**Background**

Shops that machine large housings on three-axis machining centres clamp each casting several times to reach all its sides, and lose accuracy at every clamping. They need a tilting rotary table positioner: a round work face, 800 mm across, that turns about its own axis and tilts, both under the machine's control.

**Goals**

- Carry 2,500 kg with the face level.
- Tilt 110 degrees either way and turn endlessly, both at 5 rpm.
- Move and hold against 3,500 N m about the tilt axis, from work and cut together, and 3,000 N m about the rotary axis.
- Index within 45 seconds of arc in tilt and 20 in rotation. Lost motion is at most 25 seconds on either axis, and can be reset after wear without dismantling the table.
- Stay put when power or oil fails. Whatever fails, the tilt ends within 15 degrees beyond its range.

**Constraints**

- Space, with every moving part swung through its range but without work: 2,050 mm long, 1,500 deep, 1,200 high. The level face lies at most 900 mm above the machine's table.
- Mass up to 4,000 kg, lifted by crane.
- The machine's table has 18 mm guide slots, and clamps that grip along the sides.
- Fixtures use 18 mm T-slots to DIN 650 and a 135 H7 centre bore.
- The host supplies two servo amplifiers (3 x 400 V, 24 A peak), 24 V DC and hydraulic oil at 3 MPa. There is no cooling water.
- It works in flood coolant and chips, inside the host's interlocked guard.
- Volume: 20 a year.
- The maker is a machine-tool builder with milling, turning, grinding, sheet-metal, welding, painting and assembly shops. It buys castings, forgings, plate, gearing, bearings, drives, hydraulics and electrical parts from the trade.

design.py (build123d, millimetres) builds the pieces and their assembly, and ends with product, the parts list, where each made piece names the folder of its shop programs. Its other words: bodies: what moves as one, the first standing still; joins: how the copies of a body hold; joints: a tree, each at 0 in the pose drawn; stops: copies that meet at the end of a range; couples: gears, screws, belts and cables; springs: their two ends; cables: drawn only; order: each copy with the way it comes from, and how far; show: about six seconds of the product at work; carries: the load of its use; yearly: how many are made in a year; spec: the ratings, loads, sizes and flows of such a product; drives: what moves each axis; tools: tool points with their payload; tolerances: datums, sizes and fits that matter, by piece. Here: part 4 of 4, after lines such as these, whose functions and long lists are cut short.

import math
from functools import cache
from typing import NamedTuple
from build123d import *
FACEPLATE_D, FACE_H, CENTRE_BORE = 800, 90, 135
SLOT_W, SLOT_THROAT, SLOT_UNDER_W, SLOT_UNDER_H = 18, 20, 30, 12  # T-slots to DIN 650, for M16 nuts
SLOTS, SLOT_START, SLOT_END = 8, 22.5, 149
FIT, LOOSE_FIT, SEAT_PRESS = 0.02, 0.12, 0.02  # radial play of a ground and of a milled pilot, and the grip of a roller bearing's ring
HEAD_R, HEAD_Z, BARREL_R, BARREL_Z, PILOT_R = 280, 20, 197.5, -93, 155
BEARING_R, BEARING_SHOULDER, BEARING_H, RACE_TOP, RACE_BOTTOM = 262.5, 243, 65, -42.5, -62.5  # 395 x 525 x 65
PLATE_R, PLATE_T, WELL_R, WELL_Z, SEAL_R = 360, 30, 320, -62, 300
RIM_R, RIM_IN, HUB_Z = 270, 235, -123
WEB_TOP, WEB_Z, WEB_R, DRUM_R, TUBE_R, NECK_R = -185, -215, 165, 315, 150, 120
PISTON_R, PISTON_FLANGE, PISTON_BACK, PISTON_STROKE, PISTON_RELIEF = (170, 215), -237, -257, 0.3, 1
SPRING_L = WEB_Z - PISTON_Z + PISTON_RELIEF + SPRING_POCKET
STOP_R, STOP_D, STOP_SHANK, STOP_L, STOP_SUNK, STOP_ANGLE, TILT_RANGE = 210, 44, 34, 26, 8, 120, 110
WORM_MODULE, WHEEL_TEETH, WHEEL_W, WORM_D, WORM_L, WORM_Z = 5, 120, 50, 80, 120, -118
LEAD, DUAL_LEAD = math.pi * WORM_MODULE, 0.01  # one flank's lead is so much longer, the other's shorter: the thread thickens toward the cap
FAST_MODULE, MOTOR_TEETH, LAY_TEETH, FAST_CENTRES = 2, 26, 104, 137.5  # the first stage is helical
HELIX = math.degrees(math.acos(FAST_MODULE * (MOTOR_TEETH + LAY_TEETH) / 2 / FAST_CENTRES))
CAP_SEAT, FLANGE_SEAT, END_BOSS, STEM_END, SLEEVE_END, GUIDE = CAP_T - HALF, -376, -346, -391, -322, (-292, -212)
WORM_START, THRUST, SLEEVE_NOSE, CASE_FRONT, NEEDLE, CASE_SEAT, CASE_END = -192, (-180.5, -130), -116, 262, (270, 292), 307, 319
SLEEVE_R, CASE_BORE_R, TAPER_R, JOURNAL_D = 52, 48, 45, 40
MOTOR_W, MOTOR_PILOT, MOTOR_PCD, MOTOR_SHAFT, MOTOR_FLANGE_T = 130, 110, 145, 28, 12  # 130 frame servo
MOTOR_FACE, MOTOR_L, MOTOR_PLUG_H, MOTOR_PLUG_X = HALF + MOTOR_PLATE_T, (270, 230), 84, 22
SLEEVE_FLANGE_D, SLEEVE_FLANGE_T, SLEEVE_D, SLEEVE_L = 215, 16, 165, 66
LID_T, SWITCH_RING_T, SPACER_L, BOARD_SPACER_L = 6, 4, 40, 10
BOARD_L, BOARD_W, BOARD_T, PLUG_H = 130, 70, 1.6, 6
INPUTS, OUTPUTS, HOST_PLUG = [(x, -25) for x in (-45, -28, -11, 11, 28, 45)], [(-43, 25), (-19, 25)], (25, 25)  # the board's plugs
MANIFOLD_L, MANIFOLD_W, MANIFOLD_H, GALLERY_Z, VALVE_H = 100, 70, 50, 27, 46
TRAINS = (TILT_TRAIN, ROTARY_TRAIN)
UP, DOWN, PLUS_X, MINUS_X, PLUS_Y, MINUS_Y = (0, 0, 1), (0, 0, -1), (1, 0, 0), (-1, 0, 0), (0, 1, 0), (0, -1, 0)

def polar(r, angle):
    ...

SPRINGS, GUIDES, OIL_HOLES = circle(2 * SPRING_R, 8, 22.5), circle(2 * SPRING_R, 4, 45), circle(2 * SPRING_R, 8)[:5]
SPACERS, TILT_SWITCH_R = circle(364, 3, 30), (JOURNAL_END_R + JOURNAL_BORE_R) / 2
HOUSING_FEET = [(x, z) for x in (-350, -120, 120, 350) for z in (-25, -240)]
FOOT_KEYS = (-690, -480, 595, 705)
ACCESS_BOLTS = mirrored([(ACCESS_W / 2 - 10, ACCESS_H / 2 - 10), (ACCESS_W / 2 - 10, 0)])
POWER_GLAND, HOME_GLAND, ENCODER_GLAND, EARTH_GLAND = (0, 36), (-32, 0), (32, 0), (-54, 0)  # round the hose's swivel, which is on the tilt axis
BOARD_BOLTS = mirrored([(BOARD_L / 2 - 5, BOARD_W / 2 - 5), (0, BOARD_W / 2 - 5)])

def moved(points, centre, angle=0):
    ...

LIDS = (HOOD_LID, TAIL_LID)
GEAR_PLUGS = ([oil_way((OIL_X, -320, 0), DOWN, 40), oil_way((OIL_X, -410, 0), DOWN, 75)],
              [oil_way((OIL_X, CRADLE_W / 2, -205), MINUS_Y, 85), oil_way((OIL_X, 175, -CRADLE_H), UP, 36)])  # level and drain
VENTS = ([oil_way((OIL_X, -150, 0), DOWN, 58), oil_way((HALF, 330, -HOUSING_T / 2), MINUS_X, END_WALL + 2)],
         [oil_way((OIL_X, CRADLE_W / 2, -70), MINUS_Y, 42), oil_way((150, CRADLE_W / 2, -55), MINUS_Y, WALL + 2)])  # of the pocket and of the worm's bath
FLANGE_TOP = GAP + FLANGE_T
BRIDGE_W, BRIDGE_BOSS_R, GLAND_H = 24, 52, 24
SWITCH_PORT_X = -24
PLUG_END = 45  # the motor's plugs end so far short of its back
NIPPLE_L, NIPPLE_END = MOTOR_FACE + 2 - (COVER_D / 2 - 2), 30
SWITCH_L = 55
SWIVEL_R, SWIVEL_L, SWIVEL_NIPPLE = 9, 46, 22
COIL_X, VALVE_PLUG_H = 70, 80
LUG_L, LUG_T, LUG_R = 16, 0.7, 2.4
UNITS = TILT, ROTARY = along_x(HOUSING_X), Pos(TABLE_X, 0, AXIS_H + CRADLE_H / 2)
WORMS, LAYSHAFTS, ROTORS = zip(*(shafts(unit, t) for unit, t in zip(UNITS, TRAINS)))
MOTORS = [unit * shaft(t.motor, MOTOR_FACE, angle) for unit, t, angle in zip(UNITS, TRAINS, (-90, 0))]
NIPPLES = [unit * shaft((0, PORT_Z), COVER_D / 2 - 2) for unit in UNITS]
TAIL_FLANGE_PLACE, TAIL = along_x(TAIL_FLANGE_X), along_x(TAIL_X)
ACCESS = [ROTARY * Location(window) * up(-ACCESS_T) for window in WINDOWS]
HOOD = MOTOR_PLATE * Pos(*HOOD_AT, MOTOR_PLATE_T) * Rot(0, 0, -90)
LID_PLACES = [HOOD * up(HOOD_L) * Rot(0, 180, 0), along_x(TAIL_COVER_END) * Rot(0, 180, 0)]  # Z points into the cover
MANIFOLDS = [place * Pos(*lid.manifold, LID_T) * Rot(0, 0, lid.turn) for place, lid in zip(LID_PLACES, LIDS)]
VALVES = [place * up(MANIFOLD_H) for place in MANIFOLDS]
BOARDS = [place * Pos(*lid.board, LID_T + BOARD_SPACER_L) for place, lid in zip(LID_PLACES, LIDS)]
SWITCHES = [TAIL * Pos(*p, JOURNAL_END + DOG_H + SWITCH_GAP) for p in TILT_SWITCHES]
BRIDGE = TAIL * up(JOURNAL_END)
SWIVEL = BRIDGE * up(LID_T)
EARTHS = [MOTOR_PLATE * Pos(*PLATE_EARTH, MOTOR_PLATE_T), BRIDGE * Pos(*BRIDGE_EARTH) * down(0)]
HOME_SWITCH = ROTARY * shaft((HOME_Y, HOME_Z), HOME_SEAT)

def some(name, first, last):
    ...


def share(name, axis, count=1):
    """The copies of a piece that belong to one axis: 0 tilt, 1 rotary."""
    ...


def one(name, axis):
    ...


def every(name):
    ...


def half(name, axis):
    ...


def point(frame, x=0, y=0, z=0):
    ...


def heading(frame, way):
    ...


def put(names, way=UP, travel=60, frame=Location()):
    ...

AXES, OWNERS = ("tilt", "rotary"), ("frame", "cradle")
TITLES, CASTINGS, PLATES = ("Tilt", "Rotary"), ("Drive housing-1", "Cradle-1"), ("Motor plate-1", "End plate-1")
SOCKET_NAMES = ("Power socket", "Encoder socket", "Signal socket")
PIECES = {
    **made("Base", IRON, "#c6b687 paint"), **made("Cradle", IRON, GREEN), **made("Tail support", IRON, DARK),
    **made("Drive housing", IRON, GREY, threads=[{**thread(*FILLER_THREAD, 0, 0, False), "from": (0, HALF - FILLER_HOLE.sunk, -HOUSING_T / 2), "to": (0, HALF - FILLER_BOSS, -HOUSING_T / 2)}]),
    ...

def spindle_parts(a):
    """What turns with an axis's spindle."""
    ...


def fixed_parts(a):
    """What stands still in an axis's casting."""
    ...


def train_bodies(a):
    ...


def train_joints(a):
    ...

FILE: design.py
def train_couples(a):
    axis, title, t = AXES[a], TITLES[a], TRAINS[a]
    return [{"follows": f"{axis} worm", "drive": axis, "ratio": math.copysign(WHEEL_TEETH, t.worm[0]), "between": [one("Worm", a), f"{title} worm wheel-1"]},
            {"follows": f"{axis} layshaft", "drive": f"{axis} worm", "ratio": -t.gear / t.pinion, "between": [f"{title} pinion-1", f"{title} gear-1"]},
            {"follows": f"{axis} rotor", "drive": f"{axis} layshaft", "ratio": -LAY_TEETH / MOTOR_TEETH, "between": [one("Motor pinion", a), one("Layshaft wheel", a)]}]


def unit_joins(a):
    pairs = [("Needle bearing inner ring", "Worm"), ("Taper bearing inner ring", "Worm"), ("Needle bearing outer ring", "Worm case"), ("Layshaft wheel", "Layshaft"),
             ("Spindle seal", "Bearing plate"), ("Neck seal", "Clamp cylinder"), ("Worm seal", "Worm case"), ("Pinion seal", "Seal carrier"),
             ("Motor seal", "Seal carrier"), ("Piston outer seal", "Clamp piston"), ("Piston inner seal", "Clamp piston")]
    locked = [[one("Locking assembly", a), other, "clamp"] for other in (one("Worm", a), f"{TITLES[a]} gear-1")]
    return [[one(p, a), one(q, a), "press"] for p, q in pairs] + [[f"{TITLES[a]} pinion-1", one("Layshaft", a), "press"]] + locked + [
        [c, one(host, a), "press"] for name, count, host in (("Layshaft bearing inner ring", 2, "Layshaft"), ("Spindle dowel", 2, "Spindle"),
                                                             ("Wheel dowel", 1, "Wheel hub"), ("Guide pin", 4, "Clamp cylinder")) for c in share(name, a, count)]


def bearing(name, k):
    return [f"{name} inner ring-{k}", f"{name} outer ring-{k}"]

def unit_steps(a):
    """Builds an axis into its casting: spindle, worm, clamp, gears and motor."""
    axis, title, unit, keys = AXES[a], TITLES[a], UNITS[a], share("Gear key", a, 3)
    top = lambda names, travel=60: put(names, UP, travel, unit)
    back = lambda names, travel=60: put(names, DOWN, travel, unit)
    rear = lambda names, travel=60: put(names, PLUS_X, travel, unit)
    front = lambda names, travel=60: put(names, MINUS_X, travel, unit)
    own = lambda name: one(name, a)
    extras = ([back("Stop pin-1"), back("Stop buffer-1"), back("Stop screw-1", 80)], [back("Dog-2"), back(half("Dog screw", 1))])[a]
    jam_nut, plugs = front(own("Jam nut"), 70), zip(share("Gear oil plug", a, 2) + share("Oil vent", a, 2), GEAR_PLUGS[a] + VENTS[a])
    pinion_lead = math.pi * FAST_MODULE * MOTOR_TEETH / math.sin(math.radians(HELIX))
    return [
        {"group": f"{axis} hub", "steps": [back(own("Wheel hub")), back(own("Wheel dowel"))]},
        {"group": f"{axis} spindle", "steps": [
            top(own("Bearing plate")), top(bearing("Main bearing", a + 1), 110), top(half("Outer race screw", a), 100), top(own("Spindle seal")), top(own("Spindle"), 130),
            top(share("Spindle dowel", a, 2)), back(half("Inner race screw", a), 100), back(f"@{axis} hub"), back(half("Wheel hub screw", a), 200),
            back(f"{title} worm wheel-1", 200), back(half("Wheel screw", a)), *extras]},
        {"group": f"{axis} worm", "steps": [
            rear(own("Worm")), rear(own("Needle bearing inner ring"), 110), front(own("Ring nut"), 90), front(bearing("Taper bearing", a + 1), 70), front(own("Bearing locknut"), 20),
            front(own("Worm sleeve"), 90), *([jam_nut] if a else [])]},
        {"group": f"{axis} worm case", "steps": [rear(own("Worm case")), front(own("Needle bearing outer ring"), 40), rear(own("Worm seal"), 30)]},
        {"group": f"{axis} layshaft", "steps": [
            rear(own("Layshaft")), put(keys[:2], PLUS_X, 20, LAYSHAFTS[a]), rear(f"{title} pinion-1", 110), rear(own("Layshaft wheel"), 80),
            front(bearing("Layshaft bearing", 2 * a + 1), 30), rear(bearing("Layshaft bearing", 2 * a + 2), 30)]},
        {"group": f"{axis} piston", "steps": [top(own("Clamp piston")), back([own("Piston outer seal"), own("Piston inner seal")], 30)]},
        {"group": f"{axis} clamp", "steps": [
            top(own("Clamp cylinder")), back([own("Neck seal"), own("Bleed plug")], 40), top(share("Guide pin", a, 4)), top(f"@{axis} piston"), top(share("Return spring", a, 8), 40)]},
        {"group": f"{axis} pinion", "steps": [rear(own("Seal carrier")), front([own("Pinion seal"), own("Motor seal")], 20), front(own("Motor pinion"), 40)]},
        {"group": f"{axis} motor", "steps": [
            rear([f"{title} motor-1", f"{title} motor shaft-1"]), put(keys[2], PLUS_X, 20, ROTORS[a]), front(f"@{axis} pinion", 70), front(own("Pinion washer"), 20), front(own("Thread-locked pinion screw"), 30)]},
    ], [
        top(CASTINGS[a]), top(f"@{axis} spindle", 340), top(half("Bearing plate screw", a), 100),
        {"put": [f"@{axis} worm"], "path": [heading(unit, (-10 * LEAD, 0, 0)), heading(unit, (-640, 0, 0))], "lead": LEAD, "at": point(WORMS[a])},
        rear(f"@{axis} worm case", 160), rear(half("Worm case screw", a), 140), front(own("Thrust flange"), 80), front(half("Thrust flange screw", a)), *([] if a else [jam_nut]),
        front(own("Worm cap"), 30), front(half("Worm cap screw", a), 40),
        back(own("Disc shim"), 100), back(own("Clamp disc"), 100), back(own("Disc ring"), 100), back(half("Clamp disc screw", a), 120), back(own("Reaction plate"), 100),
        back(f"@{axis} clamp", 110), back(half("Cylinder screw", a), 120), back(("Outer cover-1", "Bottom cover-1")[a], 40), back(half("Cover screw", a), 50),
        rear(f"{title} gear-1", 90), rear(own("Locking assembly"), 80), rear(f"@{axis} layshaft", 110), rear(share("Plate dowel", a, 2), 40),
        rear(PLATES[a], 40), rear(every(("Motor plate screw", "End plate screw")[a]), 110), rear(own("Clamp nipple"), 220), *([rear("Rotary home switch-1", 220)] if a else []),
        {"put": [f"@{axis} motor"], "path": [heading(unit, (30, 0, 0)), heading(unit, (100, 0, 0))], "lead": pinion_lead, "at": point(ROTORS[a])}, rear(half("Motor screw", a), 300),
        *(put(name, tuple(-Vector(holes.way)), 30, unit) for name, (holes, _) in plugs),
        put([own("Sight glass"), own("Sight glass window")], (MINUS_X, PLUS_Y)[a], 30, unit), put((["Oil plug-1"], some("Oil plug", 2, 3))[a], (UP, PLUS_Y)[a], 30, unit)]


def lid_steps(a):
    """Fits a lid with its manifold, valve, board and sockets."""
    inner = lambda names, travel=40: put(names, UP, travel, LID_PLACES[a])
    outer = lambda names, travel=40: put(names, DOWN, travel, LID_PLACES[a])
    nipples, switches = share("Hose nipple", a, 3), share("Pressure switch", a, 2)
    return [{"group": f"{AXES[a]} manifold", "steps": [
        inner(one("Manifold", a)), put(nipples[0], MINUS_X, 30, MANIFOLDS[a]), put(switches[0], PLUS_X, 30, MANIFOLDS[a]), put(switches[1], PLUS_Y, 30, MANIFOLDS[a]),
        outer(nipples[1:]), inner(one("Solenoid valve", a)), inner(half("Valve screw", a), 70)]},
        {"group": f"{AXES[a]} lid", "steps": [
            inner(("Motor cover lid-1", "Tail cover lid-1")[a]), outer([one(name, a) for name in (*SOCKET_NAMES, "Breather", "Leak-off plug")]), inner(f"@{AXES[a]} manifold", 50), outer(half("Manifold screw", a)),
            inner(share("Board spacer", a, len(BOARD_BOLTS))), inner(one("Terminal board", a)), inner(half("Board screw", a))]}]


def earth_steps(a):
    return [put(one(name, a), UP, 30, EARTHS[a]) for name in ("Earth terminal", "Toothed lock washer", "Earth stud")]


def via(frame, at, way, body="frame"):
    return [body, point(frame, *at), heading(frame, way)]


def cable(d, colour, *through):
    return {"d": d, "finish": f"{colour} rubber", "through": list(through)}


def to_board(a, plug):
    return [via(BOARDS[a], (*plug, 40), DOWN), via(BOARDS[a], (*plug, BOARD_T + PLUG_H), DOWN)]


def to_socket(a, k):
    return [via(LID_PLACES[a], (*LIDS[a].receptacles[k], z), DOWN) for z in (45, 14)]


def through_gland(gland):
    return [via(BRIDGE, (*gland, z), UP, "cradle") for z in (-6, LID_T + GLAND_H)]


def from_earth(a):
    return via(EARTHS[a], (LUG_L, 0, LUG_R + 0.2), PLUS_X, OWNERS[a])


def fold(start, back, forth, low=105, high=280):
    """A service loop in the motor cover, so that its lid comes off with everything plugged in: out, back and out again."""
    turn = lambda p, q, z: via(HOOD, ((p[0] + q[0]) / 2, (p[1] + q[1]) / 2, z), (q[0] - p[0], q[1] - p[1], 0))
    return [turn(start, back, high), via(HOOD, (*back, (low + high) / 2), DOWN), turn(back, forth, low), via(HOOD, (*forth, (low + high) / 2), UP)]


def coil(r, z, start, step, rise=5):
    """A loop round the axis in the tail cover: slack for the tilt, and for taking the lid off."""
    return [via(TAIL, (*polar(r, start + k * step), z + rise * k), (*polar(r * math.radians(step), start + k * step + 90), rise)) for k in range(3)]


def from_motor(a, x, y=MOTOR_PLUG_H):
    return via(MOTORS[a], (x, y, MOTOR_L[a] - PLUG_END), UP, OWNERS[a])


def lid_cables(a):
    """The valve, the two pressure switches and the line from the board to its socket."""
    block, board, lid = MANIFOLDS[a], BOARDS[a], LID_PLACES[a]
    past_motor = [via(lid, (55, -160, 175), (1, 2, 0)), via(lid, (95, 40, 140), PLUS_Y), via(lid, (30, 200, 95), (-1, 1, 0))]
    valve_way = (past_motor, [via(board, (OUTPUTS[0][0], -60, 165), PLUS_Y)])[a]
    switch_way = ([via(block, (125, -30, 50), (0, -1, 1)), via(lid, (-75, -170, 70), PLUS_Y)], [via(block, (135, 30, 50), UP)])[a]
    plug, socket = Vector(LIDS[a].board) + Vector(HOST_PLUG), Vector(LIDS[a].receptacles[2])
    arch = via(lid, tuple((plug + socket) / 2 + Vector(0, 0, 100)), tuple(socket - plug))
    return [cable(5, "grey", via(VALVES[a], (COIL_X, 0, VALVE_PLUG_H), UP), *valve_way, *to_board(a, OUTPUTS[0])),
            cable(4, "grey", via(block, (MANIFOLD_L / 2 + 50, 0, GALLERY_Z), PLUS_X), *switch_way, via(board, (-90, -80, 70), PLUS_Y), *to_board(a, INPUTS[0])),
            cable(4, "grey", via(block, (SWITCH_PORT_X, MANIFOLD_W / 2 + 50, GALLERY_Z), PLUS_Y), via(block, (SWITCH_PORT_X - 35, 98, 70), (-1, -1, 2)), via(board, (90, -90, 75), PLUS_Y), *to_board(a, INPUTS[1])),
            cable(8, "grey", via(board, (*HOST_PLUG, BOARD_T + PLUG_H), UP), via(board, (*HOST_PLUG, 30), UP), arch, *to_socket(a, 2))]


def face(r, z, band):
    """A ground face, and how far it may lie off its place."""
    return {"at": [*polar(r, 2), z], "place": band, "ra": 0.8}


def seat(r, z, size):
    return {"at": [0, 0, z], "d": 2 * r, "size": size, "position": 0.02, "ra": 0.8}


def controlled(a, b, *features):
    """A round piece's datums, its seating face and its pilot as (r, z), and what is held to them."""
    return {"general": "ISO 2768-mK", "datums": [[*polar(r, 2), z] for r, z in (a, b)], "features": list(features)}


def worm_bores(t):
    return [{"at": [x, *t.worm], "d": 2 * r, "size": "H6", "position": 0.04, "ra": 0.8} for x, r in ((sum(GUIDE) / 2, SLEEVE_R), ((CASE_FRONT + CASE_SEAT) / 2, CASE_BORE_R))]


# The faces between the casting and the work are ground parallel, so that the bearing's rings lie flat and the faceplate runs within 0.03.
TOLERANCES = {
    "together": [["Cradle", "End plate"], ["Cradle", "Drive flange"], ["Drive housing", "Motor plate"], ["Spindle", "Drive flange"], ["Spindle", "Faceplate"]],
    **{name: controlled((PLATE_R - 5, -PLATE_T), (WELL_R, WELL_Z + 15), *worm_bores(t)) for name, t in zip(("Drive housing", "Cradle"), TRAINS)},
    "Bearing plate": controlled((PLATE_R - 5, -PLATE_T), (WELL_R - FIT, WELL_Z + 15), face(BEARING_R - 3, RACE_BOTTOM, 0.007), seat(BEARING_R, RACE_TOP, "H7")),
    "Spindle": controlled((BEARING_SHOULDER - 10, -HEAD_Z), (BARREL_R, RACE_TOP), face(HEAD_R - 50, HEAD_Z, 0.007), face(BARREL_R - 5, BARREL_Z, 0.01), seat(HEAD_R - FIT, 0, "h5")),
    "Wheel hub": controlled((BARREL_R - 5, BARREL_Z), (PILOT_R - FIT, BARREL_Z + 4), face(RIM_R - 5, HUB_Z, 0.01)),
    "Drive flange": controlled((HEAD_R - 50, HEAD_Z), (HEAD_R, HEAD_Z - 8), face(HEAD_R, FLANGE_TOP, 0.01)),
    "Faceplate": controlled((HEAD_R - 50, HEAD_Z), (HEAD_R, HEAD_Z - 8), face(330, FACE_H, 0.013),
                            *({"at": [*moved([(330, side * SLOT_W / 2)], (0, 0), SLOT_START + 360 * k / SLOTS)[0], FACE_H - SLOT_THROAT / 2], "place": 0.05}
                              for k in range(0, SLOTS, 2) for side in (1, -1))),  # the four locating T-slots
    "Centre sleeve": {"general": "ISO 2768-mK", "features": [{"at": [0, 0, -SLEEVE_L / 2], "d": CENTRE_BORE, "size": "H7", "ra": 0.8}]}}

TILT_GROUPS, TILT_STEPS = unit_steps(0)
ROTARY_GROUPS, ROTARY_STEPS = unit_steps(1)

product = {
    "name": "Two-axis CNC tilting rotary table, 800 mm faceplate",
    "yearly": 20,
    "pieces": PIECES,
    "bodies": {
        "frame": ["Base-1"],
        "cradle": [*spindle_parts(0), *fixed_parts(1), "Cradle-1", "Drive flange-1", "End plate-1", "Tail flange-1", "Tail journal-1", *some("Access plate", 1, 2), "Bottom cover-1",
                   "Stop pin-1", "Stop buffer-1", "Tail bearing inner ring-1", "Tail nut-1", *some("Tail nut lock screw", 1, 2), "Rotary home switch-1", *some("Plate dowel", 3, 5), *some("Oil plug", 2, 3),
                   *some("Access plate screw", 1, 2 * len(ACCESS_BOLTS)), "Cable bridge-1", "Earth terminal-2", "Toothed lock washer-2", "Earth stud-2",
                   "Hose swivel rotor-1", "Large cable gland-1", *some("Small cable gland", 1, 3),
                   *(c for n in ("Bridge screw", "Stop screw", "Spindle screw", "Drive flange screw", "End plate screw", "Tail flange screw", "Journal screw") for c in every(n))],
        "table": ["Faceplate-1", "Centre sleeve-1", *spindle_parts(1), *every("Faceplate screw"), *every("Centre sleeve screw")],
        **train_bodies(0), **train_bodies(1)},
    "joins": [*unit_joins(0), *unit_joins(1), ["Tail bearing inner ring-1", "Tail journal-1", "press"], ["Tail inner seal-1", "Tail support-1", "press"],
              ["Tail outer seal-1", "Tail cap-1", "press"], ["Stop buffer-1", "Stop pin-1", "press"],
              *([f"Plate dowel-{k}", CASTINGS[k > 2], "press"] for k in range(1, 6)),
              # TIG seams, dressed flush with the sheets' edges before painting
              ["Motor cover half-1", "Motor cover half-2", "weld"], *([f"Motor cover half-{k}", f"Motor cover {end}-1", "weld"] for k in (1, 2) for end in ("foot", "rim")),
              *(["Tail cover shell-1", f"Tail cover {end}-1", "weld"] for end in ("foot", "rim"))],
    # The controller ends the tilt's range, and the switches cut the drive 1 to 2.5 degrees further. From full speed the brake falls in after 60 ms (1.8 degrees)
    # and stops it in 2.6 more: by 117, well short of the 120 at which the stop pin meets its rib.
    # Like every machine table it nips between cradle and base, and runs only inside the host's interlocked guard.
    "joints": [
        {"name": "tilt", "type": "hinge", "on": "frame", "moves": "cradle", "at": point(TILT, z=RACE_TOP - 10), "axis": PLUS_X, "range": [-TILT_RANGE, TILT_RANGE]},
        {"name": "rotary", "type": "hinge", "on": "cradle", "moves": "table", "at": point(ROTARY, z=RACE_TOP - 10), "axis": UP},
        *train_joints(0), *train_joints(1)],
    # Under pressure the piston goes on by 0.5, and bends the reaction plate and the disc against the web
    "stops": [{"joint": f"{AXES[a]} clamp", "at": at, "between": [one("Clamp piston", a), one(other, a)]} for a in (0, 1) for at, other in ((0, "Clamp cylinder"), (PISTON_STROKE, "Reaction plate"))],
    "couples": train_couples(0) + train_couples(1),
    "springs": [{"copy": name, "from": [OWNERS[a], point(UNITS[a], *p, WEB_Z)], "to": [f"{AXES[a]} piston", point(UNITS[a], *p, WEB_Z - SPRING_L)]}
                for a in (0, 1) for name, p in zip(share("Return spring", a, 8), SPRINGS)],
    # 15 N m through 960 and 600 at an efficiency of 45%; the amplifiers limit the peak to twice that. The worms should lock themselves, but the rotary motor must still get a brake.
    # The tilt motor gives its 15 N m up to 3,200 rpm; at the full 30 degrees a second the joint has 4,300 N m.
    "drives": [{"joint": "tilt", "by": ["Tilt motor-1", "Tilt motor shaft-1"], "rated": 6480, "peak": 12960, "speed": 30, "brake": True},
               {"joint": "rotary", "by": ["Rotary motor-1", "Rotary motor shaft-1"], "rated": 4000, "peak": 8000, "speed": 30}],
    # The payload is 2,500 kg level. Upright the bearings take 1,500 kg, and work and cut together may have 3,500 N m about the tilt axis:
    # with the cradle's own 540 that is 4,040, against the clamp's 5,200 at its lowest pressure and the drive's 4,300 at full speed.
    "tools": [{"on": "Faceplate-1", "at": point(ROTARY, z=FACE_H), "payload_kg": 2500}],
    # Supplies, all from the host's cabinet. It holds the breakers and the emergency stop, which cuts both amplifiers and lets the brake fall in:
    #   3 x 400 V, 12 A rated and 24 A peak from each amplifier: socket 1 of each lid, orange cable, to its motor, with earth; the green wires earth the frame and the cradle.
    #   5 V 0.2 A from each amplifier: socket 2, blue cable, to that motor's absolute encoder.
    #   24 V DC 3 A: socket 3, to the lid's terminal board. Output 1 is the clamp valve (1.25 A), inputs 1 and 2 are its pressure switches (clamped above 2.5 MPa, released under 0.2).
    #   Motor cover's board: output 2 is the tilt brake (0.8 A), inputs 3 to 6 are spare.
    #   Tail cover's board: inputs 3 to 5 are tilt home and the two overtravels, input 6 is rotary home.
    #   Oil at 3 MPa: two nipples in each lid (pressure, tank), through the valve and the black hose to the clamp cylinder. The rotary clamp's crosses the tilt joint in the swivel.
    # The cradle's cables are robot cables, rated for a torsion of 180 degrees a metre; each lies in a loop round the axis, which winds and unwinds.
    "cables": [
        cable(11, "orange", from_motor(0, -MOTOR_PLUG_X), *fold((-22, 130), (-35, 245), (-100, 145)), *to_socket(0, 0)),
        cable(7, "blue", from_motor(0, MOTOR_PLUG_X), *fold((22, 130), (40, 235), (85, 165)), *to_socket(0, 1)),
        cable(4, "green", from_earth(0), via(HOOD, (0, 200, 25), UP), via(HOOD, (0, 200, 200), UP), *fold((0, 200), (0, 280), (-75, 265), high=250), *to_socket(0, 0)),
        cable(4, "green", from_earth(1), via(TAIL, (-65, 45, 150), DOWN, "cradle"), via(TAIL, (-45, 20, 125), (1, -1, 0), "cradle"),
              *through_gland(EARTH_GLAND), *coil(180, 325, 30, -75), *to_socket(1, 0)),
        cable(5, "grey", from_motor(0, MOTOR_W / 2 + 5, 0), *fold((70, 45), (80, -45), (112, 0), 140, 265), via(BOARDS[0], (-70, -90, 90), PLUS_Y), *to_board(0, OUTPUTS[1])),
        cable(12, "black", via(NIPPLES[0], (0, 0, NIPPLE_L + NIPPLE_END), UP), via(HOOD, (65, -20, 115), (-1, -1, -1)), via(HOOD, (-50, -140, 55), (-2, -1, 1)),
              via(HOOD, (-100, -145, 180), (-1, 2, 2)), via(HOOD, (-90, 20, 310), (1, 0, 1)), via(MANIFOLDS[0], (-MANIFOLD_L / 2 - NIPPLE_END, 0, GALLERY_Z), PLUS_X)),
        *lid_cables(0),
        cable(11, "orange", from_motor(1, -MOTOR_PLUG_X), *through_gland(POWER_GLAND), *coil(160, 338, 145, 65, 0), *coil(160, 338, 340, 55, 12), *to_socket(1, 0)),
        cable(7, "blue", from_motor(1, MOTOR_PLUG_X), *through_gland(ENCODER_GLAND), *coil(190, 345, 240, -60), *to_socket(1, 1)),
        cable(4, "grey", via(HOME_SWITCH, (0, 0, 25), UP, "cradle"), via(TAIL, (-45, 0, 120), UP, "cradle"), *through_gland(HOME_GLAND), *coil(170, 325, 270, 45), *to_board(1, INPUTS[5])),
        cable(12, "black", via(NIPPLES[1], (0, 0, NIPPLE_L + NIPPLE_END), UP, "cradle"), via(TAIL, (0, -100, 80), UP, "cradle"), via(SWIVEL, (0, 0, -NIPPLE_END), UP, "cradle")),
        cable(12, "black", via(SWIVEL, (0, 0, SWIVEL_L + SWIVEL_NIPPLE), UP), via(TAIL, (-55, 0, 385), MINUS_X), via(TAIL, (-150, -30, 400), (-1, -3, 1)),
              via(MANIFOLDS[1], (-MANIFOLD_L / 2 - NIPPLE_END, 0, GALLERY_Z), PLUS_X)),
        *(cable(4, "grey", via(switch, (0, 0, SWITCH_L), UP), *loop, *to_board(1, plug))
          for switch, plug, loop in zip(SWITCHES, INPUTS[2:], (coil(175, 315, 300, -75, 0), coil(175, 320, 150, 60, 0), coil(165, 315, 0, -45, 15)))),
        *lid_cables(1)],
    # The base is slung by eye bolts in its foot holes, and lies on trestles while the foot screws go in from below.
    # The needle bearing is pressed into its case on the bench, and slides with it over the inner ring on the worm.
    # The other roller bearings' rings also go in one by one, the outer into its own seat, and the tail bearing's inner ring is put on warm
    "order": [
        *ROTARY_GROUPS,
        {"group": "tail flange", "steps": [put("Tail flange-1"), put("Tail journal-1", PLUS_X, 30), put(every("Journal screw"), MINUS_X, 80)]},
        {"group": "cradle", "steps": [
            *ROTARY_STEPS, *(put(names, UP, 30, place) for k, place in enumerate(ACCESS) for names in (one("Access plate", k), share("Access plate screw", k, len(ACCESS_BOLTS)))),
            put("@tail flange", PLUS_X, 220), put(every("Tail flange screw"), PLUS_X, 100),
            put("Plate dowel-5", MINUS_X, 40), put("Drive flange-1", MINUS_X, 40), put(every("Drive flange screw"), MINUS_X, 100)]},
        *TILT_GROUPS,
        {"group": "drive", "steps": [*TILT_STEPS, put("Hub-1", MINUS_X, 30), put("Hub bush-1", MINUS_X), put(every("Bush screw"), MINUS_X, 70),
                                     put("Filler sealing ring-1", UP, 20), put("Filler plug-1", UP, 40)]},
        {"group": "tail", "steps": [put("Tail support-1"), put(["Tail inner seal-1", *some("Puller hole plug", 1, 2)], MINUS_X, 40)]},
        {"group": "tail cap", "steps": [put("Tail cap-1"), put("Tail outer seal-1", PLUS_X, 40)]},
        {"group": "bridge", "steps": [put("Cable bridge-1"), put(["Large cable gland-1", *some("Small cable gland", 1, 3)], PLUS_X, 30),
                                      put(["Hose swivel rotor-1", "Hose swivel body-1"], PLUS_X), *earth_steps(1)]},
        {"group": "switches", "steps": [put("Switch ring-1"), put(some("Tilt switch", 1, 3), PLUS_X), put(some("Switch nut", 1, 3), MINUS_X, 30), put(some("Switch nut", 4, 6), PLUS_X, 50)]},
        {"group": "motor cover", "steps": [put("Motor cover foot-1"), put("Motor cover half-1", MINUS_X, 160), put("Motor cover half-2", PLUS_X, 160), put("Motor cover rim-1", PLUS_Y, 30)]},
        {"group": "tail cover", "steps": [put("Tail cover foot-1"), put("Tail cover shell-1", PLUS_X, 30), put("Tail cover rim-1", PLUS_X, 30)]},
        *lid_steps(0), *lid_steps(1),
        put("Base-1"), put(some("Foot key", 1, len(FOOT_KEYS)), UP, 30), put("@drive", UP, 100), put(some("Foot screw", 1, len(HOUSING_FEET)), DOWN, 140),
        put("@cradle", PLUS_X, 100), put(every("Spindle screw"), PLUS_X, 70),
        put(some("Height shim", 1, 2), PLUS_X, 220), put("@tail", PLUS_X, 260), put(every("Foot screw")[len(HOUSING_FEET):], DOWN, 140), put(bearing("Tail bearing", 1), PLUS_X, 150), put("Tail nut-1", PLUS_X, 70),
        put(some("Tail nut lock screw", 1, 2), PLUS_X, 40), put("@tail cap", PLUS_X, 70), put(every("Tail cap screw"), PLUS_X), put("Dog-1", PLUS_X, 30), put(half("Dog screw", 0), PLUS_X, 40),
        put("@bridge", PLUS_X, 30), put(every("Bridge screw"), PLUS_X, 30), *earth_steps(0),
        put(some("Switch ring spacer", 1, len(SPACERS)), PLUS_X, 30), put("@switches", PLUS_X, 40), put(every("Switch ring screw"), PLUS_X, 30),
        put("Faceplate-1", UP, 120), put(every("Faceplate screw"), UP, 110), put("Centre sleeve-1", UP, 90), put(every("Centre sleeve screw"), UP, 40),
        put("@tail cover", PLUS_X, 100), put(every("Tail cover screw"), PLUS_X, 30), put("@rotary lid", PLUS_X, 160), put(every("Tail lid screw"), PLUS_X, 30),
        put("@motor cover", PLUS_Y, 290), put(every("Motor cover screw"), PLUS_Y, 30), put("@tilt lid", PLUS_Y, 160), put(every("Motor lid screw"), PLUS_Y, 30)],
    "show": [{"move": {"tilt": 45, "rotary": 45}, "seconds": 1.5}, {"move": {"tilt": 90, "rotary": 90}, "seconds": 1.5},
             {"move": {"tilt clamp": PISTON_STROKE, "rotary clamp": PISTON_STROKE}, "seconds": 0.3}, {"move": {"tilt clamp": 0, "rotary clamp": 0}, "seconds": 0.3},
             {"move": {"tilt": -30, "rotary": 210}, "seconds": 4}, {"move": {"tilt": 0, "rotary": 240}, "seconds": 1}],
    "tolerances": TOLERANCES,
    "carries": [{"on": ["Faceplate-1"], "newtons": 24500}],
    "spec": {"grams": 3350000, "volts": 400, "watts": 9700},
}
